We keep getting asked by optics and instrument labs for a six-axis hexapod positioner. They want to set a heavy instrument in all three directions and all three tilts, then leave it there. It has to carry 50 kg with the base level and the load centred. From the middle it should travel ±50 mm both ways sideways, ±25 mm up and down, ±15° in both tilts and ±30° about the vertical, each taken on its own. I want at least 7 mm/s in a straight line, and it should come back to the same place within about 2 µm. If the power fails, the load mustn't sink.

It bolts to optical tables with M6 threads on a 25 mm grid. Customers' fixtures need twelve M5 threads on a 100 mm circle, twelve on a 140 mm circle, and three 6 mm dowel holes on the 140 mm circle too. A 70 mm beam must pass straight up the middle when the top is centred. Keep it inside a 400 mm circle, also when it moves sideways, and under 370 mm high at mid-travel. One person has to lift it onto the table, so 20 kg at most. It lives in clean, dry labs, and IP20 is enough.

Our controller stays in its own cabinet. It gives 24 V DC, 120 W at most, through a four-pole M12 A-coded cable, and the signals come on a 78-pin D-sub. Reckon on 120 units a year. Parts and assembly should stay under €12,000 each, and I don't want money sunk in tooling.

**Design reasoning**

**Six axes in 370 mm**

A stack of single stages is the obvious rival. Six layers of only 60 mm each already take 360 mm, every layer carries those above it, and the cables move. Fixed-length legs on six upright slides lose too. The platform reaches 125 + 50 = 175 mm from the middle, so slides outside it, even 30 mm deep, need a 410 mm circle. I take six struts that change length between base and platform. They share the load, leave the middle open and need no cable to the top.

The fixture holes set the platform joints. Their pockets are 15 mm deep in a 20 mm plate, so they can't lie under the threads on the 140 mm circle. I put the joints 90 mm out, and the pockets start at 80.5 mm. The base joints lie 151 mm out, which gives a 348 mm base. From joint to joint a strut rises 278 mm and runs 104 mm sideways, so it leans 20.5°. The ±25 mm of height needs the longest stroke, about 23.4 mm each way. The limit switches' edges come at 24 mm and the buffers at 26 mm.

**What one strut has to do**

With the load centred, the payload puts 490 / (6 × cos 20.5°) = 87 N on each strut. Shifted 50 mm along Y, I estimate 160 N in the worst strut.

A 22 mm brushless motor with 15 mN·m fits inside a slim strut. Straight on a 4 mm lead screw it would push only 0.015 × 2π / 0.004 × 0.9 = 21 N. So a 50 to 1 strain wave gear goes between. After 4.5 mN·m of drag and 0.675 efficiency, the strut gives 10.5 × 50 × 0.675 × 2π / 4 = 560 N rated, and 1,090 N at the motor's 25 mN·m peak. At 6,000 rpm it moves 8 mm/s. A planetary gear would be cheaper, but its play would go straight into the position.

The screw is a ground 10 × 4 mm ball screw with a preloaded nut, rated 2.7 kN. A sliding screw would lock by itself, but it sticks and slips at micrometre steps. Here the drag of gear and nut does the holding: 4.5 mN·m × 50 × 2π / 4 mm = 353 N per strut. Grease and wear change it, so it can't stand in for a brake. Two angular contact bearings, matched back to back with 100 N of preload, hold the screw both ways.

The cost aim decides the measuring. Six linear scales would be the best answer and also a large purchase, so a multi-turn absolute encoder sits on each motor. It needs no battery and no homing run. The aim also favours the gear as a bare component set. That asks for good centring, so the lower tube has a ground 30 mm bore that takes bearing housing, circular spline and motor adapter, each with 0.01 mm of play.

The ram screws onto the nut. A sleeve travels with it over the lower tube, guided by an acetal bush whose top edge just reaches the tube's end at the upper buffer. Three reflective sensors inside look at a bright liner with black at both ends. A dead limit sensor reads as black, so it stops the strut in that direction.

**Joints without play**

Ball joints would be compact, but the platform joints swing up to 42° from the middle pose, and balls need preload against lifting. I use cardan joints with two pins at right angles. A true cross needs four stub pins; setting the axes 12 mm apart allows two plain through pins, each in two needle bearings. The controller pays for it with longer sums.

The pins are 7 mm hardened bearing steel, ground in fine steps and picked to preload the needles. At 1,090 N, taken as simply supported under the middles of its caps, a pin bends with 545 N × 9 mm / 33.7 mm³ = 146 MPa. Caps clamp it in half-round grooves milled straight into the plates and yokes, so there are no separate bearing blocks to align.

**Plates, wiring and processes**

A plain disc for the base, 348 × 30 mm, weighs 7.7 kg in aluminium and 22 kg in steel, so steel is out. Both plates are milled from 6061. A casting would need a pattern and still the same milling of every joint seat, which 120 a year don't repay. The platform's seats are cut in one set-up, and so are the base's. Nickel gives both a hard skin.

Power and signals arrive separately, so the motor amplifiers sit in the base: three boards with two drivers each, under a 2.7 mm floor, and an adapter board behind the connectors. One 8 mm cable loops from each strut's foot to a 15-pin socket in the recess. Both plates have an 80 mm aperture, and the cable loops stay outside it.

Most strut parts are turned or milled in 303 stainless, which cuts easily and suits threads in thin walls. The sleeve and liner are aluminium. The base cover and the connector panel are cut by laser. Gears, screws, motors, bearings and connectors are bought.

**Putting it together**

The screw, its bearings and the gear cup go into the lower tube first. The circular spline is meshed and screwed tight in the ground bore, and the motor with its wave generator goes in last. The foot is pushed on without turning, because the switch lead is already plugged in. Each strut is then clamped to the base by its outer cap, swung 50° outward to bare the inner cap's screws, and clamped there. A jig in the aperture holds the six at their lean while the platform goes on. To change a strut, I prop up the platform, undo the strut's caps at both ends and unplug its cable.

**Check against the brief**

- 50 kg, level and centred: met, about 160 N from the payload in the worst strut at the end of the sideways travel, against 560 N rated. Tall loads at full tilt still need a load chart.
- Travel: met for each axis alone, at both ends: the longest stroke, 23.4 mm, ends before the limit switches' 24 mm. Combined moves get less.
- Speed: met. A straight move at 7 mm/s never asks more than 7 of a strut's 8 mm/s.
- Return within 2 µm: to be tested. The encoder doesn't see errors of gear, screw or joints.
- No sinking without power: missed. The model has no brakes, and the drag that has to hold the load is still to be tested. The estimate is 353 N of holding against about 160 N from the payload in the worst strut, but drag changes with grease and wear. Until the brakes are in, I can't promise that any load stays up. New struts say little about worn ones, so before release each motor needs a spring-applied brake that holds the full load without help from the drag. It will cost strut length, current and cable cores. I still have to choose it, find its place on the motor shaft and add two cores, as phases, Hall lines, encoder, switches and 5 V take all 15. The strut's 15-pin plug and socket are full too, and must give way to ones with more pins. Then height, travel, mass and power must be checked again.
- Table and fixture holes: met, with six M6 clearance holes on the 25 mm grid, twelve M5 threads each on the 100 and 140 mm circles, and three 6 mm dowel holes on the 140 mm circle. Beam: met, 80 mm against 70 mm.
- Connectors: met, a four-pole M12 A-coded plug and a 78-pin D-sub.
- Size: met as drawn, 350 mm of 400 mm across the sideways travel and 328.3 mm of 370 mm high at mid-travel. Mass: met as drawn, 17 kg of 20 kg. That leaves the brakes 41 mm of height and 3 kg.
- IP20: to be confirmed with the test finger. There are no seals.
- 120 W: met at rated load as drawn, about 72 W for the motors; the brakes' current comes on top. It is missed if all six peak together: 3 × 1.7 A = 5.1 A, or 122 W. So the controller must let no more than five peak at once, with the sixth at its rated current: 5.1 − 0.3 = 4.8 A, or 115 W.
- €12,000: not costed. Before release I have to price the parts, brakes included, and the assembly hours. Motor encoders, the bare gear set and pieces without tooling serve it.

The weak spots are my own trades. The steep struts make it stiff upright and soft sideways: with an estimated 18 N/µm per strut, about 95 N/µm against 7. The nut twists with the ram, which shifts the stroke by up to 0.6 mm, and the controller must correct that. A full-speed run into a buffer puts an estimated 2.1 N·m on a gear rated 1.8 N·m. That rating is for steady running, and such gears stand more in a rare shock, but a test has to confirm it. The switch sensors' light levels must be measured on the first strut.

design.py (build123d, millimetres) builds the pieces and their assembly, and ends with product, the parts list, where each made piece names the folder of its shop programs. Its other words: bodies: what moves as one, the first standing still; joins: how the copies of a body hold; joints: a tree, each at 0 in the pose drawn; stops: copies that meet at the end of a range; loops: pins that close a linkage; couples: gears, screws, belts and cables; cables: drawn only; order: each copy with the way it comes from, and how far; show: about six seconds of the product at work; stands: false if it is held, hung or bolted down; mounted: what a wall, door or bench holds; carries: the load of its use; yearly: how many are made in a year; spec: the ratings, loads, sizes and flows of such a product; drives: what moves each axis; tools: tool points with their payload. Part 1 of 3:

FILE: design.py
"""Six-axis hexapod positioner: base, platform and six ball-screw struts with offset cardan joints."""

import math
from collections import defaultdict

from build123d import *


# ---------------------------------------------------------------- sizes

# Threads and holes
PITCH = {2: 0.4, 2.5: 0.45, 3: 0.5, 4: 0.7, 5: 0.8, 6: 1}
CLEARANCE = {2: 2.2, 2.5: 2.7, 3: 3.2, 4: 4.3, 6: 6.6}
MOUTH = {3: 3.5, 5: 6, 6: 7.5}  # countersinks on the platform
DRILL_POINT = 140
SUNK_HEAD_D = 5.6  # ISO 10642 M2.5
EDGE = 1  # chamfer round the plates
BREAK = 0.2  # chamfer on the plates' grooves, slots and cut-outs
LEAD_IN = 0.5
SEAM = 0.3  # chamfer on both sides of a strut's seams
SLIP = 0.04  # play of a spigot
FIT = 0.01  # play of the ground seats that centre the gear

# Skeleton
HEIGHT = 328.3
LOBES = (0, 120, 240)
BASE_JOINT_X, BASE_JOINT_Y = 18, -151
TOP_JOINT_X, TOP_JOINT_Y = 17.5, 90
PIN_OFFSET = 12  # between the two pins of a joint
STRUT_L = 274  # between the yoke pins, at mid-stroke
STROKE = 26  # each way, to the buffers
COLLAR_CLOCKS = (18, 47, 6, 20, 80, 89)  # where each collar is locked on its ram

# Base
BASE_D, BASE_T, APERTURE_D = 348, 30, 80
BASE_SCALLOP_AT, BASE_SCALLOP_R = 300, 165
RECESS_R, RECESS_DEPTH, RECESS_BEVEL, RECESS_CORNER = 124, 10, 3, 6.5
RECESS_SCALLOP_AT, RECESS_SCALLOP_R = 165, 98
FLOOR_Z = BASE_T - RECESS_DEPTH
POCKET_DEPTH, POCKET_W, POCKET_CORNER = 12, 27, 3.5
BASE_POCKET_L, BASE_FLARE_AT = 103, 28
BASE_GROOVE = (-BASE_D / 2, -RECESS_R + 4)
MOUNT_HOLES = [(x, y) for x in (-75, 75) for y in (-125, 125)] + [(-150, 0), (150, 0)]  # M6, on the 25 mm grid of an optical table
MOUNT_BORE_D, MOUNT_BORE_DEPTH = 11, 10
LOCATING_D, LOCATING_AT, LOCATING_SLOT_AT = 8, 165, -163  # 8 H7
EARTH_AT, EARTH_DEPTH = (-50, 112), 8  # M4
CUBE_AT, CUBE_SIZE, CUBE_TAP_DEPTH, CUBE_BORE_D, CUBE_BORE_DEPTH = (-90, -61), 25, 7, 8, 20
PLATE_AT, PLATE_ANGLE, PLATE_W, PLATE_L, PLATE_T, PLATE_CORNER, PLATE_GAP = 109, -30, 23, 48, 0.3, 3, 0.3
POWER_AT = (0, 104)
SOCKET_X, SOCKET_Y = 10.5, -67.5
SOCKET_CLOCK = 180  # the shell's wide side lies over the board's row of eight holes
SOCKET_CUTOUT = (10.4, 27.6, 2.5)  # for D-sub shell size 2

# Rooms under the base
FLOOR_T = 2.7  # with the jack posts, it gives the 6.7 between the flanges of mated D-subs
ROOM_Z = FLOOR_Z - FLOOR_T
ROOM_R, ROOM_INNER_R, ROOM_SCALLOP_R, ROOM_CORNER = 102, 46, 90, 7
BAY_W, BAY_DEEP_W, BAY_FROM, BAY_Z, PANEL_Y = 88, 70, 80, 26, 132
COVER_T, COVER_LAP, COVER_PLAY, REBATE_Z = 2.66, 11, 0.3, 3
COVER_SCREW_R, COVER_SCREW_ANGLES, COVER_BAY_SCREW = 107, (-112, -68), (49, 122)
PANEL_W, PANEL_H, PANEL_T, PANEL_SCREW_X, PANEL_SCREW_PITCH = 94, 23, COVER_T, 40.5, 8
BOARD_T, BOARD_TAP_DEPTH, COVER_TAP_DEPTH = 1.6, 5.5, 6.5
AMPLIFIER_W, AMPLIFIER_L, AMPLIFIER_Y, AMPLIFIER_SCREW, BOSS_D = 84, 44, -69, (36, -84), 8
ADAPTER_BOARD_W, ADAPTER_BOARD_L, ADAPTER_BOARD_Y, LEDGE_Z = 87, 48, 106, 7.6
ADAPTER_BOARD_SCREWS = [(x, y) for x in (-39.5, 39.5) for y in (90, 116)]

# Platform
TOP_D, TOP_T = 250, 20
TOP_SCALLOP_AT, TOP_SCALLOP_R = 212, 110
INNER_CIRCLE, OUTER_CIRCLE, SCALLOP_CIRCLE, LOBE_CIRCLE = 100, 140, 180, 230
CIRCLE_HOLES, TOP_DOWEL_D, M5_DEPTH, M6_DEPTH = 12, 6, 9, 11
CHEVRON_TIPS, CHEVRON_W, CHEVRON_DEPTH, CHEVRON_ARM = (70, 100), 11.1, 0.5, 75
TOP_POCKET_L, TOP_POCKET_DEPTH, TOP_FLARE_AT = 106, 15, 26

# Cardan joint
PIN_D, PIN_L, PIN_CHAMFER = 7, 35, 0.4
JOINT_GAP = 19  # between the caps
NEEDLE_OD, NEEDLE_L, NEEDLE_D, NEEDLES, CUP_WALL = 11, 9, 1.5, 13, 0.5  # HK0709
WASHER_D, WASHER_T = 13, 0.3  # DIN 988
BLOCK_W, BLOCK_L, BLOCK_END, BLOCK_BEVEL, BLOCK_RELIEF_R = 20, 18.35, 8.5, 5.5, 12.5
CAP_W, CAP_T, CAP_H, CAP_TOP, CAP_SLOPE, CAP_CORNER, CAP_BEVEL = 21, 8, 9, 9, 30, 2, 1.5
CAP_GAP, CAP_SEAT, CAP_BORE_D, CAP_SCREW_X, CAP_TAP_DEPTH = 0.3, 3.5, 5.9, 6.75, 6
CAP_AT = (JOINT_GAP + CAP_T) / 2
NEEDLE_PRESS = 0.03
YOKE_W, YOKE_T, YOKE_H, YOKE_FLOOR, YOKE_CORNER, YOKE_INNER_CORNER = 35, 21, 14, 3, 4, 2
YOKE_SEAT_D, YOKE_BEVEL = 33, 2.5
YOKE_SCREW_Y, SPIGOT_D, SPIGOT_L, SPIGOT_HOLE_DEPTH = 7.5, 6, 2.5, 4

# Lower half of a strut; ..._AT is measured from the lower yoke pin
TUBE_D, TUBE_PLAY, TUBE_L, FOOT_L = 35, 0.08, 78, 22
TUBE_BORE, TUBE_RELIEF_D, TUBE_RELIEF_L = 30, 30.2, 32  # ground to H6 above the relief: it centres housing, circular spline and motor adapter
FOOT_FLOOR, FOOT_BORE, FOOT_SPIGOT_L, FOOT_NOTCH_W = 5, 22.5, 3, 6.4
TIE_PCD, TIE_ANGLES, TIE_BORE_D, TIE_BORE_DEPTH, TIE_TAP_DEPTH, TIE_GAP = 26, (30, 150, 210, 330), 4.2, 4.5, 5, 0.5  # screws that draw the foot against the tube
PAD_W, PAD_ROOT_R, PAD_LIP, PAD_TILT, PAD_AT, PAD_UP, PAD_TOP = 24, 5, 2, 19, 19.5, 4.5, 10.2  # the pad's middle, along and across its normal
LID_L, LID_T, LID_CORNER, LID_SCREW, LID_TAP_DEPTH = 20, 3.5, 1, (9, 5.5), 3.5
LID_SLOT_W, LID_SLOT_DEPTH, LID_SLOT_R, LID_SLOT_L = 1.5, 1, 6, 7
FITTING_Y, FITTING_THREAD_D, FITTING_AF, FITTING_HEX_L, FITTING_L, CABLE_D = -3, 10, 11, 7, 10.5, 8
FINE_PITCH, FITTING_BORE = 1, 6.2  # only the cores pass the fitting's thread
WINDOW_W, WINDOW_H, WINDOW_CORNER, WINDOW_Y, WINDOW_DEPTH = 14, 12, 2.5, -0.5, 8.5  # way of the lead plug, behind the cover
TUBE_AT = YOKE_H + FOOT_L
HOUSING_AT = TUBE_AT + TUBE_L
RADIAL_ANGLES = (30, 150, 270)
MOTOR_SCREWS_AT, HOUSING_SCREWS_AT = 75, 109
TUBE_SCREW_R = 16.9  # top of a sunk head; its rim lies 0.3 under the running face of the guide bush
KEYWAY_W, KEYWAY_R, LEAD_ANGLE = 4, 16.1, 90  # way of the switch lead
TUBE_CLOCK = 180  # on the foot, so that the switch lead comes down opposite the pad

# Drive
MOTOR_AT, MOTOR_D, MOTOR_L, MOTOR_PILOT_D, MOTOR_PILOT_L, MOTOR_PCD = 78, 22, 42, 10, 1.5, 17
MOTOR_SHAFT_D, MOTOR_SHAFT_L, MOTOR_MAGNET_D, ENCODER_L = 3, 9, 10, 10
ENCODER_PIN_D, ENCODER_PIN_L, ENCODER_PIN_PITCH, ENCODER_ROW_X = 0.5, 2, 1.27, 8.7
ENCODER_PINS, MOTOR_PINS = 7, 6  # two unlike rows on the encoder's back, so that the junction board goes on one way only
MOTOR_SCREW_ANGLES, HUB_SCREW_ANGLES = (90, 210, 330), (60, 150)
ADAPTER_FLOOR, ADAPTER_H, ADAPTER_BORE, ADAPTER_RECESS_D, ADAPTER_SLOT_W, ADAPTER_SLOT_L = 2.2, 5, 22.2, 21.4, 4.8, 8
ADAPTER_SKIRT = MOTOR_AT - TUBE_AT - FOOT_SPIGOT_L - TIE_GAP
GEAR_RATIO, GEAR_OD, GEAR_W, GEAR_PCD, GEAR_SCREWS, GEAR_PD = 50, 30, 4, 25.5, 6, 20.32  # strain wave cup set, size 8
GEAR_CUP_L, GEAR_BOSS_D, GEAR_BOSS_T, GEAR_BORE, GEAR_BOSS_PCD, GEAR_HUB_D, GEAR_HUB_L = 15, 12.5, 1.7, 5, 9, 8.3, 3.1
GEAR_AT = MOTOR_AT + ADAPTER_H + GEAR_W
COUPLING_AT = GEAR_AT + GEAR_CUP_L
CLAMP_RING_D, CLAMP_RING_BORE, CLAMP_RING_T = 13.5, 4, 1.21
COUPLING_D, COUPLING_L, COUPLING_SCREW_Z, COUPLING_TAP_DEPTH, KEY_HOLE_D = 14, 10.5, 7.8, 3.8, 3.4
BEARING_BORE, BEARING_OD, BEARING_W, BEARING_INNER_D, BEARING_OUTER_D, BALL_D, BALLS = 8, 19, 6, 11.5, 15.5, 3.2, 9  # 719/8
HOUSING_D, HOUSING_L, HOUSING_ROOM_D, HOUSING_ROOM_Z, SHOULDER_D, SHOULDER_Z, HOUSING_FLAT = 34, 16.7, 21.5, 2.5, 16.5, 4, 13
HOUSING_SPIGOT_L, HOUSING_RELIEF_D, HOUSING_RELIEF, GEAR_TAP_DEPTH = HOUSING_AT - GEAR_AT, 29.6, 1.5, 4.8  # the spigot's end carries the circular spline
BEARING_AT = HOUSING_AT + SHOULDER_Z
BEARING_CAP_T, BEARING_CAP_PCD, BEARING_CAP_FLAT, BEARING_CAP_TAP_DEPTH = 3.5, 27, 12.5, 5
BEARING_CAP_SPIGOT_D, BEARING_CAP_SPIGOT_L = BEARING_OD - 0.1, 1
BEARING_CAP_AT = BEARING_AT + 2 * BEARING_W + BEARING_CAP_SPIGOT_L  # clear of the housing, so that it clamps the outer rings
KEY_HOLE_Z = COUPLING_AT + COUPLING_SCREW_Z - HOUSING_AT
LOCK_NUT_H, LOCK_PITCH = 4, 0.75
STOP_D, LOWER_STOP_L, UPPER_STOP_T, BUFFER_T, BUFFER_BORE = 15, 5, 4, 2, 10.2
STOP_KEY, STOP_KEY_DEPTH = (8.1, 11, 2.4), 2  # pocket for the screw's flats
SCREW_D, LEAD, DRIVE_FLAT, SCREW_AF, SCREW_FLATS_L = 10, 4, 2, 8, 9  # only the nut's nose, which has no balls, runs over the flats
RATED_TORQUE, PEAK_TORQUE, DRAG_TORQUE, MOTOR_RPM = 15, 25, 4.5, 6000  # mN m at the motor; the drag is that of the idle gear and nut
EFFICIENCY = 0.75 * 0.9  # gear and ball screw
SCREW_AT = BEARING_AT + 2 * BEARING_W + LOWER_STOP_L
NUT_D, NUT_L, NOSE_D, NOSE_L, NUT_AF = 21, 23, 18, 6, 19
NUT_AT = SCREW_AT + BUFFER_T + STROKE
UPPER_STOP_AT = NUT_AT + NUT_L + NOSE_L + STROKE + BUFFER_T
SCREW_L = UPPER_STOP_AT + STOP_KEY_DEPTH - SCREW_AT
SWITCH_BOARD_W, SWITCH_BOARD_L, SWITCH_BOARD_AT, SWITCH_SCREW_X, SWITCH_SCREW_AT, SWITCH_TAP_DEPTH = 18, 37, 115, 5, 128, 3
THIN_BOARD_T = 1  # in the strut
SENSOR_X, SENSOR_H = 4.6, 2  # Osram SFH 9206; all three stand beside the flat lead, close under the liner and clear of the guide bush
JUNCTION_BOARD_D, JUNCTION_AT = 21.5, MOTOR_AT - MOTOR_L - ENCODER_L
LEAD_SOCKET, LEAD_PLUG, LEAD_PLUG_DEPTH, LEAD_SOCKET_Y = (13.2, 5.2, 5), (11.4, 5.5, 4), 3.5, 4.4  # JST SHD, 20 ways
FLAT_SOCKET_Y, FLAT_SOCKET_DEPTH, FLAT_LEAD_T = -3.9, 7, 0.4  # Hirose FH12, 6 ways

# Upper half of a strut, at mid-stroke
SLEEVE_AT, SLEEVE_D, SLEEVE_L, SLEEVE_BORE, SLEEVE_NOSE_D, SLEEVE_NOSE_L, SLEEVE_MOUTH_D = 75, 46, 82, 41, 39, 5, 35.6
SLEEVE_LIP, BUSH_SEAT_D, BUSH_L, FLAG_L, BUSH_PRESS, FLAG_PRESS = 4, 40, 9, 6, 0.08, 0.08
LINER_BORE, LINER_PLAY, LINER_END_PLAY, LINER_LEAD_L = 35.6, 0.2, 0.1, 2.5
SLEEVE_SCREWS_AT, SLEEVE_SCREW_R, SET_SCREWS_AT = 152.5, 22.8, 189
COLLAR_AT = SLEEVE_AT + SLEEVE_L
COLLAR_L, COLLAR_TOP_D, COLLAR_BEVEL_L, COLLAR_MOUTH = 41, 41, 4.5, 1
COLLAR_SPIGOT_L, COLLAR_BORE = 10, 36
RAM_D, RAM_AF, RAM_FLAT_AT, RAM_RUNOUT_R = 32, 23, 209, 8
RAM_FLANGE_D, RAM_FLANGE_L, RAM_NUT_BORE, RAM_BORE, RAM_BORE_DEPTH, RAM_THREAD_L, RAM_TAP_DEPTH = 34, 3, 21.2, 16, 68, 10, 6
RAM_AT = NUT_AT + NUT_L - RAM_FLANGE_L
RAM_L = STRUT_L - YOKE_H - RAM_AT
SWITCH_LEAD_AT = 132  # the mouth of its socket
SWITCH_TRAVEL = 24  # to the edge of the black; the limits trip just past it, between the longest working stroke (23.4) and the buffers
SENSORS_AT = {"upper limit": SLEEVE_AT + SLEEVE_LIP + BUSH_L + FLAG_L + SWITCH_TRAVEL,
              "lower limit": COLLAR_AT - COLLAR_SPIGOT_L - SWITCH_TRAVEL, "reference": COLLAR_AT - COLLAR_SPIGOT_L}

# Connectors
DA_FLANGE, DA_SHELL, DA_SCREW_PITCH = (12.5, 39.2), (7.9, 24.7), 33.3  # D-sub shell size 2
DD_FLANGE, DD_SHELL, DD_SCREW_PITCH = (15.4, 66.9), (11.9, 53.6), 61.1  # D-sub shell size 5
DD_ROWS, DD_PITCH = (20, 19, 20, 19), (2.41, 2.08)  # high density, 78 pins
DSUB_SHELL_H, DSUB_FLANGE_T, SOCKET_H, DATA_PLUG_L, DATA_CUTOUT_PLAY = 6, 1, 6, 14, 0.6
POST_AF, POST_H, POST_THREAD_L = 5, 4, 7
HOOD_T, HOOD_L, HOOD_H, HOOD_EAR_H, HOOD_NECK_L, HOOD_TOP_L = 13, 41, 39, 14, 28, 24
HOOD_WINDOW_Z, HOOD_WINDOW_H, HOOD_WINDOW_W, BOOT_D, BOOT_TIP_D, BOOT_L = 3, 6, 5, 11, 9.5, 21
HOOD_COLLAR_D, HOOD_COLLAR_H, HOOD_LIP_L, HOOD_LIP_H, HOOD_PIP_D, HOOD_PIP_Z, HOOD_PIP_PITCH, HOOD_SEAM = 12.5, 2.5, 18, 2.5, 1.6, 5.5, 5, 0.4
POWER_D, POWER_H, POWER_BORE, POWER_FLANGE_AF, POWER_FLANGE_T, POWER_TAIL, POWER_PIN_CIRCLE = 12, 16, 10, 13, 3.5, 5, 5  # M12 A-coded, IEC 61076-2-101
AMPLIFIER_Z = ROOM_Z - SOCKET_H
DATA_Z = LEDGE_Z + DD_FLANGE[0] / 2
PANEL_SEAT_Z = DATA_Z + PANEL_H / 2 + COVER_PLAY

# Hole patterns
COVER_SCREWS = [(COVER_SCREW_R * math.cos(math.radians(a + lobe)), COVER_SCREW_R * math.sin(math.radians(a + lobe))) for lobe in LOBES for a in COVER_SCREW_ANGLES]
COVER_SCREWS += [(side * COVER_BAY_SCREW[0], COVER_BAY_SCREW[1]) for side in (-1, 1)]
PANEL_SCREWS = [(x * PANEL_SCREW_X, y * PANEL_SCREW_PITCH / 2) for x in (-1, 1) for y in (-1, 1)]
PANEL_THREADS = [Pos(x, PANEL_Y, DATA_Z + z) * Rot(-90, 0, 0) for x, z in PANEL_SCREWS]
AMPLIFIER_SCREWS = [(side * AMPLIFIER_SCREW[0], AMPLIFIER_SCREW[1]) for side in (-1, 1)]
SOCKETS = [(side * SOCKET_X, SOCKET_Y) for side in (-1, 1)]
UNDERSIDE_MOUTHS = [(CLEARANCE[6], MOUNT_HOLES), (LOCATING_D, [(LOCATING_AT, 0)]), (CUBE_BORE_D, [CUBE_AT])]  # diameter, places
POSTS = [(x, y + end * DA_SCREW_PITCH / 2) for x, y in SOCKETS for end in (-1, 1)]
LID_SCREWS = [(x * LID_SCREW[0], y * LID_SCREW[1]) for x in (-1, 1) for y in (-1, 1)]
YOKE_SCREWS = [(0, -YOKE_SCREW_Y), (0, YOKE_SCREW_Y)]
ENCODER_PIN_PLACES = [(side * ENCODER_ROW_X, (k - (pins - 1) / 2) * ENCODER_PIN_PITCH) for side, pins in ((-1, ENCODER_PINS), (1, MOTOR_PINS)) for k in range(pins)]
CAP_HOLES = [(-CAP_SCREW_X, 0), (CAP_SCREW_X, 0)]
YOKE_CAP_SCREWS = [(end * CAP_AT, x) for end in (-1, 1) for x, _ in CAP_HOLES]
BASE_CAP_SCREWS = [(side * BASE_JOINT_X + x, BASE_JOINT_Y + y) for side in (-1, 1) for y, x in YOKE_CAP_SCREWS]
TOP_CAP_SCREWS = [(side * TOP_JOINT_X + x, TOP_JOINT_Y + y) for side in (-1, 1) for y, x in YOKE_CAP_SCREWS]
TOP_GROOVE = (TOP_JOINT_Y - PIN_L / 2, TOP_JOINT_Y + PIN_L / 2)
PAD = Rot(PAD_TILT - 90, 0, 0) * Rot(0, 0, 180) * Pos(0, PAD_UP, PAD_AT)  # on the foot; its y points up


# ---------------------------------------------------------------- turned outlines: (radius, z), from the lower end up

def round_part(d, z0, z1, low=0.0, high=0.0):
    """A length of shaft with a chamfer at either end; negative chamfers suit a bore."""
    r = d / 2
    return ([(r - low, z0), (r, z0 + abs(low))] if low else [(r, z0)]) + ([(r, z1 - abs(high)), (r - high, z1)] if high else [(r, z1)])


PIN_OUTSIDE = round_part(PIN_D, -PIN_L / 2, PIN_L / 2, PIN_CHAMFER, PIN_CHAMFER)
FOOT_OUTSIDE = round_part(TUBE_D, 0, FOOT_L) + round_part(TUBE_RELIEF_D - SLIP, FOOT_L, FOOT_L + FOOT_SPIGOT_L, 0, SEAM)
FOOT_INSIDE = round_part(SPIGOT_D, 0, FOOT_FLOOR, -SEAM) + round_part(FOOT_BORE, FOOT_FLOOR, FOOT_L + FOOT_SPIGOT_L, 0, -SEAM)
TUBE_OUTSIDE = round_part(TUBE_D - TUBE_PLAY, 0, TUBE_L, SEAM, LEAD_IN)
TUBE_INSIDE = round_part(TUBE_RELIEF_D, 0, TUBE_RELIEF_L, -SEAM) + round_part(TUBE_BORE, TUBE_RELIEF_L + 1, TUBE_L, 0, -SEAM)
ADAPTER_OUTSIDE = round_part(TUBE_BORE - FIT, -ADAPTER_SKIRT, ADAPTER_H, SEAM, SEAM)
ADAPTER_INSIDE = (round_part(ADAPTER_BORE, -ADAPTER_SKIRT, 0, -LEAD_IN) + round_part(MOTOR_PILOT_D, 0, ADAPTER_FLOOR, -SEAM)
                  + round_part(ADAPTER_RECESS_D, ADAPTER_FLOOR, ADAPTER_H))
COUPLING_OUTSIDE = round_part(COUPLING_D, 0, COUPLING_L, SEAM, SEAM)
COUPLING_INSIDE = round_part(GEAR_BORE, 0, COUPLING_L, 0, -SEAM)
HOUSING_OUTSIDE = (round_part(TUBE_BORE - FIT, -HOUSING_SPIGOT_L, -HOUSING_RELIEF, SEAM) + round_part(HOUSING_RELIEF_D, -HOUSING_RELIEF, 0)
                   + round_part(HOUSING_D, 0, HOUSING_L, 0, SEAM))
HOUSING_INSIDE = (round_part(HOUSING_ROOM_D, -HOUSING_SPIGOT_L, HOUSING_ROOM_Z, -SEAM) + round_part(SHOULDER_D, HOUSING_ROOM_Z, SHOULDER_Z)
                  + round_part(BEARING_OD, SHOULDER_Z, HOUSING_L, 0, -SEAM))
BEARING_CAP_OUTSIDE = round_part(BEARING_CAP_SPIGOT_D, -BEARING_CAP_SPIGOT_L, 0, SEAM) + round_part(HOUSING_D, 0, BEARING_CAP_T)
BEARING_CAP_INSIDE = round_part(SHOULDER_D, -BEARING_CAP_SPIGOT_L, BEARING_CAP_T, 0, -SEAM)
LOWER_STOP_OUTSIDE = round_part(BEARING_INNER_D, 0, LOWER_STOP_L / 2, SEAM) + round_part(STOP_D, LOWER_STOP_L / 2, LOWER_STOP_L, 0, SEAM)
LOWER_STOP_INSIDE = round_part(BEARING_BORE + 0.1, 0, LOWER_STOP_L, -SEAM)
UPPER_STOP_OUTSIDE = round_part(STOP_D, 0, UPPER_STOP_T, SEAM)
UPPER_STOP_INSIDE = round_part(CLEARANCE[4], 0, UPPER_STOP_T)
RAM_OUTSIDE = round_part(RAM_FLANGE_D, 0, RAM_FLANGE_L, LEAD_IN) + round_part(RAM_D - SLIP, RAM_FLANGE_L, RAM_L, 0, LEAD_IN)
RAM_INSIDE = (round_part(RAM_NUT_BORE, 0, RAM_FLANGE_L, -LEAD_IN) + round_part(NOSE_D, RAM_FLANGE_L, RAM_FLANGE_L + RAM_THREAD_L)
              + round_part(NOSE_D - FINE_PITCH, RAM_FLANGE_L + RAM_THREAD_L, RAM_FLANGE_L + RAM_THREAD_L + 3 * FINE_PITCH)
              + round_part(RAM_BORE, RAM_FLANGE_L + RAM_THREAD_L + 3 * FINE_PITCH, RAM_BORE_DEPTH)
              + [(0, RAM_BORE_DEPTH + RAM_BORE / 2 / math.tan(math.radians(DRILL_POINT / 2))), (0, RAM_L)])
COLLAR_STEP = RAM_AT + RAM_FLANGE_L - COLLAR_AT
COLLAR_OUTSIDE = (round_part(SLEEVE_BORE - SLIP, -COLLAR_SPIGOT_L, 0, LEAD_IN) + round_part(SLEEVE_D, 0, COLLAR_L - COLLAR_BEVEL_L, SEAM)
                  + [(COLLAR_TOP_D / 2, COLLAR_L)])
COLLAR_INSIDE = round_part(COLLAR_BORE, -COLLAR_SPIGOT_L, COLLAR_STEP, -SEAM) + round_part(RAM_D, COLLAR_STEP, COLLAR_L, -LEAD_IN, -COLLAR_MOUTH)
SEAT_END = SLEEVE_LIP + BUSH_L + FLAG_L
SLEEVE_OUTSIDE = [(SLEEVE_NOSE_D / 2, 0)] + round_part(SLEEVE_D, SLEEVE_NOSE_L, SLEEVE_L, 0, SEAM)
SLEEVE_INSIDE = (round_part(SLEEVE_MOUTH_D, 0, SLEEVE_LIP, -SEAM) + round_part(BUSH_SEAT_D, SLEEVE_LIP, SEAT_END)
                 + round_part(SLEEVE_BORE, SEAT_END + 2, SLEEVE_L, 0, -SEAM))
BUSH_OUTSIDE, BUSH_INSIDE = round_part(BUSH_SEAT_D + BUSH_PRESS, 0, BUSH_L, LEAD_IN), round_part(TUBE_D + BUSH_PRESS, 0, BUSH_L, -LEAD_IN)  # the press closes the bore to TUBE_D
FLAG_OUTSIDE, FLAG_INSIDE = round_part(BUSH_SEAT_D + FLAG_PRESS, 0, FLAG_L, LEAD_IN), round_part(COLLAR_BORE, 0, FLAG_L, -SEAM)
LINER_L = SLEEVE_L - COLLAR_SPIGOT_L - SEAT_END - LINER_END_PLAY
LINER_OUTSIDE = [((BUSH_SEAT_D - LINER_PLAY) / 2, 0)] + round_part(SLEEVE_BORE - LINER_PLAY, LINER_LEAD_L, LINER_L)
LINER_INSIDE = round_part(LINER_BORE, 0, LINER_L, -SEAM)


# ---------------------------------------------------------------- shared sketches and features

UP, DOWN = (Align.CENTER, Align.CENTER, Align.MIN), (Align.CENTER, Align.CENTER, Align.MAX)
FLIP = Rot(180, 0, 0)


def section(outside, inside=None):
    """Half the section of a turned piece."""
    inside = inside or [(0, outside[0][1]), (0, outside[-1][1])]
    with BuildSketch(Plane.XZ) as half:
        with BuildLine():
            Polyline(*dict.fromkeys(outside + inside[::-1]), close=True)
        make_face()
    return half.sketch


def drill_depth(d, depth):
    """How deep the core hole of a blind thread goes."""
    return depth + 2 * PITCH[d]


def drilled(d, depth, mouth=0.0, thread_d=0.0, thread_depth=0.0):
    """What a drill takes out, from z = 0 down, with its point, a chamfer to the diameter mouth and a thread."""
    top = max(d, thread_d) / 2
    wall = [(mouth / 2, 0), (top, top - mouth / 2)] if mouth else [(top, 0)]
    wall += [(top, -thread_depth), (d / 2, -thread_depth)] if thread_d else []
    wall += [(d / 2, -depth), (0, -depth - d / 2 / math.tan(math.radians(DRILL_POINT / 2)))]
    with BuildPart() as hole:
        revolve(section(wall[::-1]), Axis.Z)
    return hole.part


def tapped(d, depth, mouth=0.0):
    return drilled(d - PITCH[d], drill_depth(d, depth), mouth, d, depth)


def sunk():
    """Seat and clearance hole of an M2.5 countersunk screw whose top lies at z = 0."""
    hole, head = CLEARANCE[2.5] / 2, SUNK_HEAD_D / 2
    with BuildPart() as seat:
        revolve(section([(hole, -4), (hole, hole - head), (head + 1, 1)]), Axis.Z)
    return seat.part


def broken_rim(outline, underside=False):
    """What the chamfer mill takes off the rim of a pocket that opens at z = 0."""
    with BuildPart() as rim:
        with BuildSketch():
            add(outline)
            offset(amount=2 * BREAK, kind=Kind.INTERSECTION)
        extrude(amount=2 * BREAK, both=True)
        chamfer(rim.edges().group_by(Axis.Z)[-1 if underside else 0], 3 * BREAK)
    return rim.part


def radial(r, z, angles=RADIAL_ANGLES):
    """Places round the z axis whose own z points outward."""
    return [Rot(0, 0, angle) * Pos(r, 0, z) * Rot(0, 90, 0) for angle in angles]


def on_circle(d, z, angles):
    return [Rot(0, 0, angle) * Pos(d / 2, 0, z) for angle in angles]


def evenly(count, first=0.0):
    return [first + 360 * k / count for k in range(count)]


def in_lobes(points, z):
    return [Rot(0, 0, lobe) * Pos(x, y, z) for lobe in LOBES for x, y in points]


def lobed(radius, scallop_at, scallop_r, first, corner=0.0):
    """A disc with three scallops."""
    with BuildSketch() as outline:
        with Locations(Rot(0, 0, first)):
            Circle(radius)
        with PolarLocations(scallop_at, 3, first):
            Circle(scallop_r, mode=Mode.SUBTRACT)
        if corner:
            fillet(outline.vertices(), corner)
    return outline.sketch


def base_outline():
    return lobed(BASE_D / 2, BASE_SCALLOP_AT, BASE_SCALLOP_R, 90)


def recess_outline():
    return lobed(RECESS_R, RECESS_SCALLOP_AT, RECESS_SCALLOP_R, 90, RECESS_CORNER)


def platform_outline():
    return lobed(TOP_D / 2, TOP_SCALLOP_AT, TOP_SCALLOP_R, -90)


def joint_pocket(y, length, flare_at):
    """Room for two joint blocks between their cap seats, flared at the ends for the yokes' ears."""
    flare = (POCKET_W - JOINT_GAP) / 2
    half = [(flare_at, JOINT_GAP / 2), (flare_at + flare, POCKET_W / 2), (length / 2, POCKET_W / 2)]
    half += [(x, -v) for x, v in half[::-1]]
    with BuildSketch() as pocket:
        Polygon(*[(side * x, y + side * v) for side in (1, -1) for x, v in half][::-1], align=None)
        fillet([v for v in pocket.vertices() if abs(v.X) > flare_at + 1], POCKET_CORNER)
    return pocket.sketch


def pin_groove(ends):
    """A half-round seat along y, with ball ends and a broken rim; it suits a top face and an underside alike."""
    r, length = PIN_D / 2, ends[1] - ends[0]
    with BuildSketch(Plane.XZ) as half:
        Circle(r)
        Polygon((r - BREAK, -2 * BREAK), (r + BREAK, 0), (r - BREAK, 2 * BREAK), align=None)
        split(bisect_by=Plane.YZ)
    with BuildPart() as side:
        extrude(half.sketch, length)
        revolve(half.sketch, Axis.Z, 180)
    with BuildPart() as groove:
        with Locations((0, ends[1]), Pos(0, ends[0]) * Rot(0, 0, 180)):
            add(side.part)
    return groove.part


def room_outline(more=0.0):
    """The rooms under the base, grown by more: a lobe for each amplifier, and the bay that opens to the rear."""
    with BuildSketch() as room:
        add(lobed(ROOM_R + more, RECESS_SCALLOP_AT, ROOM_SCALLOP_R - more, 90, ROOM_CORNER))
        Rectangle(BAY_W + 2 * more, PANEL_Y + 4 * ROOM_CORNER, align=(Align.CENTER, Align.MIN))
    return room.sketch


def chevron(tip):
    """A right-angled groove that opens toward the rim, as a cutter leaves it."""
    with BuildSketch() as groove:
        for side in (-1, 1):
            with Locations(Pos(0, tip) * Rot(0, 0, 90 + 45 * side) * Pos(CHEVRON_ARM / 2, 0)):
                SlotCenterToCenter(CHEVRON_ARM, CHEVRON_W)
    return groove.sketch


def bevelled(width, length, corner):
    """A rectangle with its corners cut at 45 degrees."""
    with BuildSketch() as outline:
        Rectangle(width, length)
        chamfer(outline.vertices(), corner)
    return outline.sketch


def d_shape(size, more=0.0):
    """The keyed outline of a D-sub shell, long in y, grown by more."""
    width, length = size[0] + 2 * more, size[1] + 2 * more
    with BuildSketch() as outline:
        Trapezoid(length, width, 80, rotation=90)
        fillet(outline.vertices(), 2.5 + more)
    return outline.sketch


# ---------------------------------------------------------------- plates

def make_base():
    with BuildPart() as base:
        extrude(base_outline(), BASE_T)
        chamfer(base.edges().group_by(Axis.Z)[-1] + base.edges().group_by(Axis.Z)[0], EDGE)
        # recess for the plugs, with its bevel
        with BuildSketch(Plane.XY.offset(FLOOR_Z)):
            add(recess_outline())
        extrude(amount=RECESS_DEPTH, mode=Mode.SUBTRACT)
        chamfer(base.faces().sort_by(Axis.Z)[-1].inner_wires()[0].edges(), RECESS_BEVEL)
        # joint pockets, pin grooves and the threads of the caps
        with BuildSketch(Plane.XY.offset(BASE_T)):
            with PolarLocations(0, 3):
                add(joint_pocket(BASE_JOINT_Y, BASE_POCKET_L, BASE_FLARE_AT))
        extrude(amount=-POCKET_DEPTH, mode=Mode.SUBTRACT)
        pockets = base.faces().sort_by(Axis.Z)[-1].inner_wires().sort_by(SortBy.LENGTH)[:3]
        chamfer([edge for wire in pockets for edge in wire.edges()], EDGE)
        with Locations(in_lobes([(-BASE_JOINT_X, 0), (BASE_JOINT_X, 0)], BASE_T)):
            add(pin_groove(BASE_GROOVE), mode=Mode.SUBTRACT)
        with Locations(in_lobes(BASE_CAP_SCREWS, BASE_T)):
            add(tapped(3, CAP_TAP_DEPTH), mode=Mode.SUBTRACT)
        # aperture, mounting and locating holes
        with Locations((0, 0, FLOOR_Z)):
            CounterSinkHole(APERTURE_D / 2, APERTURE_D / 2 + LEAD_IN, counter_sink_angle=90)
        with Locations([(x, y, BASE_T) for x, y in MOUNT_HOLES]):
            CounterBoreHole(CLEARANCE[6] / 2, MOUNT_BORE_D / 2, MOUNT_BORE_DEPTH)
            CounterSinkHole(CLEARANCE[6] / 2, MOUNT_BORE_D / 2 + SEAM, counter_sink_angle=90)
        with Locations((LOCATING_AT, 0, BASE_T)):
            CounterSinkHole(LOCATING_D / 2, LOCATING_D / 2 + SEAM, counter_sink_angle=90)
        with BuildSketch():
            add(locating_slot())
            with Locations((-BASE_D / 2, 0)):  # breaks the corners of its mouth
                RegularPolygon(LOCATING_D / 2 + SEAM, 4)
        extrude(amount=BASE_T, mode=Mode.SUBTRACT)
        with Locations((*EARTH_AT, BASE_T)):
            add(tapped(4, EARTH_DEPTH, 4 + 2 * BREAK), mode=Mode.SUBTRACT)
        # seats of the cube and the rating plate
        with Locations(Pos(*CUBE_AT, 0) * FLIP):
            CounterBoreHole(CLEARANCE[4] / 2, CUBE_BORE_D / 2, CUBE_BORE_DEPTH)
        with BuildSketch(Plane.XY.offset(BASE_T)):
            add(plate_seat())
        extrude(amount=-PLATE_T, mode=Mode.SUBTRACT)
        chamfer(base.edges(Select.LAST).group_by(Axis.Z)[-1], BREAK)
        # rooms for the boards and the rebate of their cover
        extrude(room_outline(COVER_LAP), REBATE_Z, mode=Mode.SUBTRACT)
        extrude(ledge_room(), LEDGE_Z, mode=Mode.SUBTRACT)
        extrude(amplifier_room(), AMPLIFIER_Z, mode=Mode.SUBTRACT)
        extrude(amplifier_room(bosses=True), ROOM_Z, mode=Mode.SUBTRACT)
        extrude(bay_room(), BAY_Z, mode=Mode.SUBTRACT)
        extrude(panel_seat(), PANEL_SEAT_Z, mode=Mode.SUBTRACT)
        with Locations([Pos(x, y, REBATE_Z) * FLIP for x, y in COVER_SCREWS]):
            add(tapped(2.5, COVER_TAP_DEPTH), mode=Mode.SUBTRACT)
        with Locations([place * FLIP for place in in_lobes(AMPLIFIER_SCREWS, AMPLIFIER_Z)] + [Pos(x, y, LEDGE_Z) * FLIP for x, y in ADAPTER_BOARD_SCREWS]):
            add(tapped(3, BOARD_TAP_DEPTH), mode=Mode.SUBTRACT)
        with Locations(PANEL_THREADS):
            add(tapped(3, CAP_TAP_DEPTH), mode=Mode.SUBTRACT)
        # cut-outs for the sockets and the power plug
        with BuildSketch(Plane.XY.offset(ROOM_Z)):
            with Locations(in_lobes(SOCKETS, 0)):
                add(socket_cutout())
            with Locations(in_lobes(POSTS, 0)):
                Circle(CLEARANCE[3] / 2)
        extrude(amount=FLOOR_T, mode=Mode.SUBTRACT)
        with Locations((*POWER_AT, BASE_T)):
            CounterSinkHole(POWER_D / 2, POWER_D / 2 + LEAD_IN, counter_sink_angle=90)
        # broken edges
        with Locations(in_lobes(SOCKETS, FLOOR_Z)):
            add(broken_rim(socket_cutout()), mode=Mode.SUBTRACT)
        with Locations((0, 0, BASE_T)):
            add(broken_rim(locating_slot()), mode=Mode.SUBTRACT)
        for outline in (locating_slot(), room_outline(COVER_LAP)):
            add(broken_rim(outline, underside=True), mode=Mode.SUBTRACT)
        with Locations((0, 0, PANEL_SEAT_Z)):
            add(broken_rim(panel_lip(), underside=True), mode=Mode.SUBTRACT)
        with Locations(Pos(0, 0, REBATE_Z) * FLIP):
            CounterSinkHole(APERTURE_D / 2, APERTURE_D / 2 + BREAK, counter_sink_angle=90)
        for d, holes in UNDERSIDE_MOUTHS:
            with Locations(holes):
                Cone(d / 2 + BREAK, d / 2 - BREAK, 2 * BREAK, align=UP, mode=Mode.SUBTRACT)
    return base.part


def locating_slot():
    with BuildSketch() as slot:
        SlotCenterPoint((-BASE_D / 2, 0), (LOCATING_SLOT_AT, 0), LOCATING_D)
    return slot.sketch


def socket_cutout():
    with BuildSketch() as cutout:
        RectangleRounded(*SOCKET_CUTOUT)
    return cutout.sketch


def plate_seat():
    with BuildSketch() as seat:
        with PolarLocations(PLATE_AT, 1, PLATE_ANGLE):
            RectangleRounded(PLATE_W + 2 * PLATE_GAP, PLATE_L + 2 * PLATE_GAP, PLATE_CORNER + PLATE_GAP)
    return seat.sketch


def ledge_room():
    with BuildSketch() as room:
        add(room_outline())
        Circle(ROOM_INNER_R, mode=Mode.SUBTRACT)
    return room.sketch


def amplifier_room(bosses=False):
    with BuildSketch() as room:
        add(lobed(ROOM_R, RECESS_SCALLOP_AT, ROOM_SCALLOP_R, 90, ROOM_CORNER))
        RectangleRounded(BAY_DEEP_W, BAY_FROM + 4 * ROOM_CORNER, ROOM_CORNER, align=(Align.CENTER, Align.MIN))  # way of the harnesses
        Circle(ROOM_INNER_R, mode=Mode.SUBTRACT)
        if bosses:
            with Locations(in_lobes(AMPLIFIER_SCREWS, 0)):
                Circle(BOSS_D / 2, mode=Mode.SUBTRACT)
    return room.sketch


def bay_room():
    with BuildSketch() as room:
        with Locations((0, BAY_FROM)):
            RectangleRounded(BAY_DEEP_W, PANEL_Y - BAY_FROM + 2 * ROOM_CORNER, ROOM_CORNER, align=(Align.CENTER, Align.MIN))
    return room.sketch


def panel_seat():
    with BuildSketch() as seat:
        with Locations((0, PANEL_Y)):
            RectangleRounded(BAY_W + 2 * COVER_LAP, 4 * ROOM_CORNER, ROOM_CORNER, align=(Align.CENTER, Align.MIN))
    return seat.sketch


def panel_lip():
    """The stretch of the rear scallop that overhangs the connector panel."""
    with BuildSketch() as lip:
        with Locations((0, BASE_SCALLOP_AT)):
            Circle(BASE_SCALLOP_R)
        Rectangle(PANEL_W, 2 * (PANEL_Y + 4 * ROOM_CORNER), mode=Mode.INTERSECT)
    return lip.sketch


M5_HOLES = on_circle(INNER_CIRCLE, TOP_T, evenly(CIRCLE_HOLES)) + on_circle(OUTER_CIRCLE, TOP_T, evenly(CIRCLE_HOLES, 180 / CIRCLE_HOLES))
M6_HOLES = on_circle(SCALLOP_CIRCLE, TOP_T, evenly(3, -90)) + on_circle(LOBE_CIRCLE, TOP_T, evenly(3, 90))
DOWEL_HOLES = on_circle(OUTER_CIRCLE, TOP_T, evenly(3, -90))


def make_platform():
    with BuildPart() as platform:
        with BuildSketch():
            add(platform_outline())
            Circle(APERTURE_D / 2, mode=Mode.SUBTRACT)
        extrude(amount=TOP_T)
        chamfer(platform.edges().group_by(Axis.Z)[-1] + platform.edges().group_by(Axis.Z)[0], EDGE)
        # the user's threads and dowel holes
        with Locations(M5_HOLES):
            add(tapped(5, M5_DEPTH, MOUTH[5]), mode=Mode.SUBTRACT)
        with Locations(M6_HOLES):
            add(tapped(6, M6_DEPTH, MOUTH[6]), mode=Mode.SUBTRACT)
        with Locations(DOWEL_HOLES):
            CounterSinkHole(TOP_DOWEL_D / 2, TOP_DOWEL_D / 2 + SEAM, counter_sink_angle=90)
        with Locations([place * FLIP * Pos(0, 0, TOP_T) for place in DOWEL_HOLES]):
            CounterSinkHole(TOP_DOWEL_D / 2, TOP_DOWEL_D / 2 + BREAK, counter_sink_angle=90)
        for tip in CHEVRON_TIPS:
            with BuildSketch(Plane.XY.offset(TOP_T)):
                with PolarLocations(0, 3):
                    add(chevron(tip))
            extrude(amount=-CHEVRON_DEPTH, mode=Mode.SUBTRACT)
            with Locations(in_lobes([(0, 0)], TOP_T)):
                add(broken_rim(chevron(tip)), mode=Mode.SUBTRACT)
        # joint pockets and pin grooves
        with BuildSketch():
            with PolarLocations(0, 3):
                add(joint_pocket(TOP_JOINT_Y, TOP_POCKET_L, TOP_FLARE_AT))
        extrude(amount=TOP_POCKET_DEPTH, mode=Mode.SUBTRACT)
        pockets = platform.faces().sort_by(Axis.Z)[0].inner_wires().sort_by(lambda wire: len(wire.edges()))[-3:]
        chamfer([edge for wire in pockets for edge in wire.edges()], EDGE)
        with Locations(in_lobes([(-TOP_JOINT_X, 0), (TOP_JOINT_X, 0)], 0)):
            add(pin_groove(TOP_GROOVE), mode=Mode.SUBTRACT)
        # threads of the caps; their core holes come through
        with Locations([place * FLIP for place in in_lobes(TOP_CAP_SCREWS, 0)]):
            add(drilled(3 - PITCH[3], TOP_T, 0, 3, CAP_TAP_DEPTH), mode=Mode.SUBTRACT)
        with Locations(in_lobes(TOP_CAP_SCREWS, TOP_T)):
            add(drilled(3 - PITCH[3], 2, MOUTH[3]), mode=Mode.SUBTRACT)
    return platform.part


def cover_outline():
    with BuildSketch() as outline:
        add(room_outline(COVER_LAP - COVER_PLAY))
        with Locations((0, PANEL_Y - COVER_PLAY)):
            Rectangle(2 * BAY_W, BAY_W, align=(Align.CENTER, Align.MIN), mode=Mode.SUBTRACT)
        fillet(outline.vertices().group_by(Axis.Y)[-1], ROOM_CORNER)
        Circle(APERTURE_D / 2 + COVER_PLAY, mode=Mode.SUBTRACT)
    return outline.sketch


def make_base_cover():
    with BuildPart() as cover:
        extrude(cover_outline(), COVER_T)
        with Locations([Pos(x, y, 0) * FLIP for x, y in COVER_SCREWS]):
            add(sunk(), mode=Mode.SUBTRACT)
    return cover.part


def panel_outline():
    with BuildSketch() as outline:
        RectangleRounded(PANEL_W, PANEL_H, 2)
        add(d_shape(DD_SHELL, DATA_CUTOUT_PLAY / 2), rotation=90, mode=Mode.SUBTRACT)
        with Locations(PANEL_SCREWS + [(-DD_SCREW_PITCH / 2, 0), (DD_SCREW_PITCH / 2, 0)]):
            Circle(CLEARANCE[3] / 2, mode=Mode.SUBTRACT)
    return outline.sketch


def make_connector_panel():
    with BuildPart() as panel:
        extrude(panel_outline(), PANEL_T)
    return panel.part


CUBE_SIDE = Pos(0, -CUBE_SIZE / 2, CUBE_SIZE / 2) * Rot(90, 0, 0)


def make_coordinate_cube():
    with BuildPart() as cube:
        Box(CUBE_SIZE, CUBE_SIZE, CUBE_SIZE, align=UP)
        with Locations(FLIP, CUBE_SIDE):  # it can be fixed by either face
            add(tapped(4, CUBE_TAP_DEPTH), mode=Mode.SUBTRACT)
    return cube.part


def plate_outline():
    with BuildSketch() as outline:
        RectangleRounded(PLATE_W, PLATE_L, PLATE_CORNER)
    return outline.sketch


def make_rating_plate():
    with BuildPart() as plate:
        extrude(plate_outline(), PLATE_T)
    return plate.part


# ---------------------------------------------------------------- cardan joint

def make_joint_block():
    """The plate's pin runs along y through the origin, the yoke's pin along x above it."""
    with BuildPart() as block:
        with Locations((0, 0, -BLOCK_END)):
            Box(BLOCK_W, BLOCK_W, PIN_OFFSET + 2 * BLOCK_END, align=UP)
        chamfer(block.edges().filter_by(Axis.Y).group_by(Axis.Z)[0] + block.edges().filter_by(Axis.X).group_by(Axis.Z)[-1], BLOCK_BEVEL)
        for pin in (Rot(90, 0, 0), Pos(0, 0, PIN_OFFSET) * Rot(0, 90, 0)):
            with Locations(pin * Pos(0, 0, BLOCK_L / 2), pin * FLIP * Pos(0, 0, BLOCK_L / 2)):
                Cylinder(BLOCK_RELIEF_R, BLOCK_W, align=UP, mode=Mode.SUBTRACT)
                add(drilled(NEEDLE_OD - NEEDLE_PRESS, BLOCK_L / 2, NEEDLE_OD + 2 * SEAM), mode=Mode.SUBTRACT)
    return block.part


def make_joint_pin():
    with BuildPart() as pin:
        revolve(section(PIN_OUTSIDE), Axis.Z)
    return pin.part


def cap_profile():
    with BuildSketch() as profile:
        shoulder = CAP_H - (CAP_W - CAP_TOP) / 2 * math.tan(math.radians(CAP_SLOPE))
        half = [(CAP_W / 2, CAP_GAP), (CAP_W / 2, shoulder), (CAP_TOP / 2, CAP_H)]
        Polygon(*half, *[(-x, z) for x, z in half[::-1]], align=None)
        Circle(PIN_D / 2, mode=Mode.SUBTRACT)
    return profile.sketch


def make_pin_cap():
    """Stands clear of its seat, so that its screws clamp the pin."""
    with BuildPart() as cap:
        with BuildSketch(Plane.XZ):
            add(cap_profile())
        extrude(amount=CAP_T / 2, both=True)
        extrude(bevelled(CAP_W, CAP_T, CAP_CORNER), CAP_H, mode=Mode.INTERSECT)
        with BuildSketch(Plane.YZ):
            add(bevelled(CAP_T, 2 * CAP_H, CAP_BEVEL))
        extrude(amount=CAP_W, both=True, mode=Mode.INTERSECT)
        with Locations([(x, y, CAP_H) for x, y in CAP_HOLES]):
            CounterBoreHole(CLEARANCE[3] / 2, CAP_BORE_D / 2, CAP_H - CAP_SEAT)
    return cap.part


def yoke_gap():
    """The gap between the ears, flared at its mouths to clear the plate's caps."""
    x, y, c = JOINT_GAP / 2, YOKE_T / 2, YOKE_INNER_CORNER
    half = [(x + c, -y), (x, c - y), (x, y - c), (x + c, y)]
    with BuildSketch() as gap:
        Polygon(*half, *[(-u, -v) for u, v in half], align=None)
    return gap.sketch

def make_yoke():
    """The pin runs along x through the origin; the strut stands on z = YOKE_H."""
    with BuildPart() as yoke:
        extrude(bevelled(YOKE_W, YOKE_T, YOKE_CORNER), YOKE_H)
        revolve(section(round_part(YOKE_SEAT_D + 2 * YOKE_BEVEL, 0, YOKE_H, 0, YOKE_BEVEL)), Axis.Z, mode=Mode.INTERSECT)
        extrude(yoke_gap(), YOKE_H - YOKE_FLOOR, mode=Mode.SUBTRACT)
        with BuildSketch(Plane.XZ):  # lead-in for the thrust washers
            Trapezoid(JOINT_GAP + 2 * LEAD_IN, LEAD_IN, 45, align=(Align.CENTER, Align.MIN))
        extrude(amount=YOKE_T, both=True, mode=Mode.SUBTRACT)
        revolve(section(round_part(SPIGOT_D - SLIP, YOKE_H, YOKE_H + SPIGOT_L, 0, SEAM)), Axis.Z)
        Cylinder(PIN_D / 2, YOKE_W, rotation=(0, 90, 0), mode=Mode.SUBTRACT)
        with Locations([Pos(x, y, 0) * FLIP for x, y in YOKE_CAP_SCREWS]):
            add(tapped(3, CAP_TAP_DEPTH), mode=Mode.SUBTRACT)
        with Locations([(x, y, YOKE_H) for x, y in YOKE_SCREWS]):
            Hole(CLEARANCE[3] / 2)
    return yoke.part


# ---------------------------------------------------------------- strut, lower half

def foot_outline():
    """The foot seen from below: round, with the pad for the cable cover."""
    reach = PAD_AT / math.cos(math.radians(PAD_TILT))
    with BuildSketch() as outline:
        Circle(TUBE_D / 2)
        Rectangle(PAD_W, reach, align=(Align.CENTER, Align.MIN))
        fillet([v for v in outline.vertices() if 0 < v.Y < TUBE_D / 2], PAD_ROOT_R)  # the cutter's radius
    return outline.sketch


def foot_notch():
    """Leads the switch lead from the tube's keyway down to the junction board."""
    with BuildSketch() as notch:
        SlotCenterPoint((0, 0), (0, FOOT_NOTCH_W / 2 - KEYWAY_R), FOOT_NOTCH_W)
        Rectangle(FOOT_BORE, FOOT_BORE, align=(Align.CENTER, Align.MIN), mode=Mode.SUBTRACT)
    return notch.sketch


def foot_window():
    with BuildSketch() as window:
        with Locations((0, WINDOW_Y)):
            RectangleRounded(WINDOW_W, WINDOW_H, WINDOW_CORNER)
    return window.sketch


def make_foot():
    """Plugs into the tube without turning."""
    with BuildPart() as foot:
        extrude(foot_outline(), FOOT_L)
        revolve(section(FOOT_OUTSIDE), Axis.Z)
        revolve(section(FOOT_INSIDE), Axis.Z, mode=Mode.SUBTRACT)
        with BuildSketch(Plane.XY.offset(FOOT_FLOOR)):
            add(foot_notch())
        extrude(amount=FOOT_L, mode=Mode.SUBTRACT)
        with Locations(PAD):
            with Locations((0, PAD_TOP), (0, PAD_TOP + PAD_LIP, LID_T)):  # the seat, and the lip above it
                Box(2 * TUBE_D, 2 * FOOT_L, PAD_AT, align=(Align.CENTER, Align.MAX, Align.MIN), mode=Mode.SUBTRACT)
            with Locations(LID_SCREWS):
                add(tapped(2, LID_TAP_DEPTH), mode=Mode.SUBTRACT)
        with BuildSketch(Plane(PAD)):
            add(foot_window())
        extrude(amount=-WINDOW_DEPTH, mode=Mode.SUBTRACT)
        with Locations(YOKE_SCREWS):
            Cylinder(3 / 2, FOOT_FLOOR, align=UP, mode=Mode.SUBTRACT)
        with Locations([place * FLIP for place in on_circle(TIE_PCD, 0, TIE_ANGLES)]):
            CounterBoreHole(CLEARANCE[2] / 2, TIE_BORE_D / 2, TIE_BORE_DEPTH)
    return foot.part


def make_cable_cover():
    with BuildPart() as cover:
        extrude(bevelled(PAD_W, LID_L, LID_CORNER), LID_T)
        with Locations((0, FITTING_Y)):
            Hole(FITTING_THREAD_D / 2)
        with Locations(LID_SCREWS):
            Hole(CLEARANCE[2] / 2)
        with BuildSketch(Plane.XY.offset(LID_T / 2)):
            with GridLocations(PAD_W + 2 * (LID_SLOT_R - LID_SLOT_DEPTH), 0, 2, 1):
                SlotCenterToCenter(LID_SLOT_L, 2 * LID_SLOT_R, rotation=90)
        extrude(amount=LID_SLOT_W / 2, both=True, mode=Mode.SUBTRACT)
    return cover.part


def tube_screws(r):
    """In the tube's own frame, whose x points to the way of the lead."""
    return [place for z in (MOTOR_SCREWS_AT, HOUSING_SCREWS_AT) for place in radial(r, z - TUBE_AT, [angle - LEAD_ANGLE for angle in RADIAL_ANGLES])]


def make_lower_tube():
    with BuildPart() as tube:
        revolve(section(TUBE_OUTSIDE, TUBE_INSIDE), Axis.Z)
        Box(KEYWAY_R, KEYWAY_W, TUBE_L, align=(Align.MIN, Align.CENTER, Align.MIN), mode=Mode.SUBTRACT)
        with Locations(tube_screws(TUBE_SCREW_R)):
            add(sunk(), mode=Mode.SUBTRACT)
    return tube.part


def make_motor_adapter():
    with BuildPart() as adapter:
        revolve(section(ADAPTER_OUTSIDE, ADAPTER_INSIDE), Axis.Z)
        with Locations(on_circle(MOTOR_PCD, 0, MOTOR_SCREW_ANGLES)):
            Cylinder(CLEARANCE[2] / 2, ADAPTER_FLOOR, align=UP, mode=Mode.SUBTRACT)
        with Locations([place * FLIP for place in on_circle(TIE_PCD, -ADAPTER_SKIRT, TIE_ANGLES)]):
            add(tapped(2, TIE_TAP_DEPTH), mode=Mode.SUBTRACT)
        with Locations(on_circle(GEAR_PCD, ADAPTER_FLOOR, evenly(GEAR_SCREWS))):  # room for the circular spline's screws, and ways for the key to the wave generator
            Box(ADAPTER_SLOT_L, ADAPTER_SLOT_W, ADAPTER_H, align=UP, mode=Mode.SUBTRACT)
        with Locations(radial(TUBE_BORE / 2, MOTOR_SCREWS_AT - MOTOR_AT)):
            Cylinder(2.5 / 2, ADAPTER_H, align=DOWN, mode=Mode.SUBTRACT)
    return adapter.part


def clamp_ring_outline():
    with BuildSketch() as outline:
        Circle(CLAMP_RING_D / 2)
        Circle(CLAMP_RING_BORE / 2, mode=Mode.SUBTRACT)
        with PolarLocations(GEAR_BOSS_PCD / 2, GEAR_SCREWS):
            Circle(CLEARANCE[2] / 2, mode=Mode.SUBTRACT)
    return outline.sketch


def make_clamp_ring():
    with BuildPart() as ring:
        extrude(clamp_ring_outline(), CLAMP_RING_T)
    return ring.part


def make_coupling():
    with BuildPart() as coupling:
        revolve(section(COUPLING_OUTSIDE, COUPLING_INSIDE), Axis.Z)
        with Locations([place * FLIP for place in on_circle(GEAR_BOSS_PCD, 0, evenly(GEAR_SCREWS))]):
            add(tapped(2, COUPLING_TAP_DEPTH), mode=Mode.SUBTRACT)
        with Locations(radial(0, COUPLING_SCREW_Z, [90])):
            Cylinder(3 / 2, COUPLING_D, align=UP, mode=Mode.SUBTRACT)
    return coupling.part


def make_bearing_housing():
    with BuildPart() as housing:
        revolve(section(HOUSING_OUTSIDE, HOUSING_INSIDE), Axis.Z)
        with Locations((0, HOUSING_FLAT)):  # seat of the switch board
            Box(HOUSING_D, HOUSING_D, 2 * HOUSING_D, align=(Align.CENTER, Align.MIN, Align.CENTER), mode=Mode.SUBTRACT)
        with Locations([Pos(side * SWITCH_SCREW_X, HOUSING_FLAT, SWITCH_SCREW_AT - HOUSING_AT) * Rot(-90, 0, 0) for side in (-1, 1)]):
            add(tapped(2, SWITCH_TAP_DEPTH), mode=Mode.SUBTRACT)
        with Locations(on_circle(BEARING_CAP_PCD, HOUSING_L, RADIAL_ANGLES)):
            add(tapped(2.5, BEARING_CAP_TAP_DEPTH), mode=Mode.SUBTRACT)
        with Locations([place * FLIP for place in on_circle(GEAR_PCD, -HOUSING_SPIGOT_L, evenly(GEAR_SCREWS))]):
            add(tapped(2, GEAR_TAP_DEPTH), mode=Mode.SUBTRACT)
        with Locations(radial(0, HOUSING_SCREWS_AT - HOUSING_AT)):
            Cylinder(2.5 / 2, HOUSING_D, align=UP, mode=Mode.SUBTRACT)
        with Locations(radial(0, KEY_HOLE_Z, [LEAD_ANGLE])):  # way for the key to the coupling
            Cylinder(KEY_HOLE_D / 2, HOUSING_D, align=UP, mode=Mode.SUBTRACT)
    return housing.part


def make_bearing_cap():
    with BuildPart() as cap:
        revolve(section(BEARING_CAP_OUTSIDE, BEARING_CAP_INSIDE), Axis.Z)
        with Locations((0, BEARING_CAP_FLAT)):
            Box(HOUSING_D, HOUSING_D, HOUSING_D, align=(Align.CENTER, Align.MIN, Align.CENTER), mode=Mode.SUBTRACT)
        with Locations(on_circle(BEARING_CAP_PCD, 0, RADIAL_ANGLES)):
            Hole(CLEARANCE[2.5] / 2)
    return cap.part


def make_lower_stop_ring():
    with BuildPart() as ring:
        revolve(section(LOWER_STOP_OUTSIDE, LOWER_STOP_INSIDE), Axis.Z)
    return ring.part


def stop_key():
    with BuildSketch() as key:
        RectangleRounded(*STOP_KEY)
    return key.sketch


def make_upper_stop_ring():
    """Keyed on the ball screw's flats, so that the nut can't undo its screw."""
    with BuildPart() as ring:
        revolve(section(UPPER_STOP_OUTSIDE, UPPER_STOP_INSIDE), Axis.Z)
        extrude(stop_key(), STOP_KEY_DEPTH, mode=Mode.SUBTRACT)
    return ring.part


# ---------------------------------------------------------------- strut, upper half

def make_ram():
    with BuildPart() as ram:
        revolve(section(RAM_OUTSIDE, RAM_INSIDE), Axis.Z)
        with BuildSketch(Plane.YZ):  # flats, by which it is tightened on the nut
            with Locations([(side * (RAM_AF + RAM_D) / 2, RAM_FLAT_AT - RAM_AT - RAM_RUNOUT_R) for side in (-1, 1)]):
                RectangleRounded(RAM_D, RAM_L, RAM_RUNOUT_R, align=(Align.CENTER, Align.MIN))
        extrude(amount=RAM_D, both=True, mode=Mode.SUBTRACT)
        with Locations((0, 0, RAM_L)):
            add(drilled(SPIGOT_D, SPIGOT_HOLE_DEPTH, SPIGOT_D + 2 * SEAM), mode=Mode.SUBTRACT)
            with Locations(YOKE_SCREWS):
                add(tapped(3, RAM_TAP_DEPTH), mode=Mode.SUBTRACT)
    return ram.part


def make_collar():
    """Its wide bore trips the reference and the lower limit. It is painted dull carbon black, which is dark in the infrared, from mouth to step, and so are the tips of the sleeve's screws that end in it."""
    with BuildPart() as collar:
        revolve(section(COLLAR_OUTSIDE, COLLAR_INSIDE), Axis.Z)
        with Locations(radial(0, SLEEVE_SCREWS_AT - COLLAR_AT)):
            Cylinder(2.5 / 2, SLEEVE_D, align=UP, mode=Mode.SUBTRACT)
        with Locations(radial(0, SET_SCREWS_AT - COLLAR_AT)):
            Cylinder(3 / 2, SLEEVE_D, align=UP, mode=Mode.SUBTRACT)
    return collar.part


def make_sleeve():
    with BuildPart() as sleeve:
        revolve(section(SLEEVE_OUTSIDE, SLEEVE_INSIDE), Axis.Z)
        with Locations(radial(SLEEVE_SCREW_R, SLEEVE_SCREWS_AT - SLEEVE_AT)):
            add(sunk(), mode=Mode.SUBTRACT)
    return sleeve.part


def make_guide_bush():
    with BuildPart() as bush:
        revolve(section(BUSH_OUTSIDE, BUSH_INSIDE), Axis.Z)
    return bush.part


def make_flag_ring():
    """Keeps the guide bush in; it is filled with carbon black, and trips the upper limit."""
    with BuildPart() as ring:
        revolve(section(FLAG_OUTSIDE, FLAG_INSIDE), Axis.Z)
    return ring.part


def make_liner():
    """Bright: the strut runs on toward an end only while that end's sensor sees it."""
    with BuildPart() as liner:
        revolve(section(LINER_OUTSIDE, LINER_INSIDE), Axis.Z)
    return liner.part
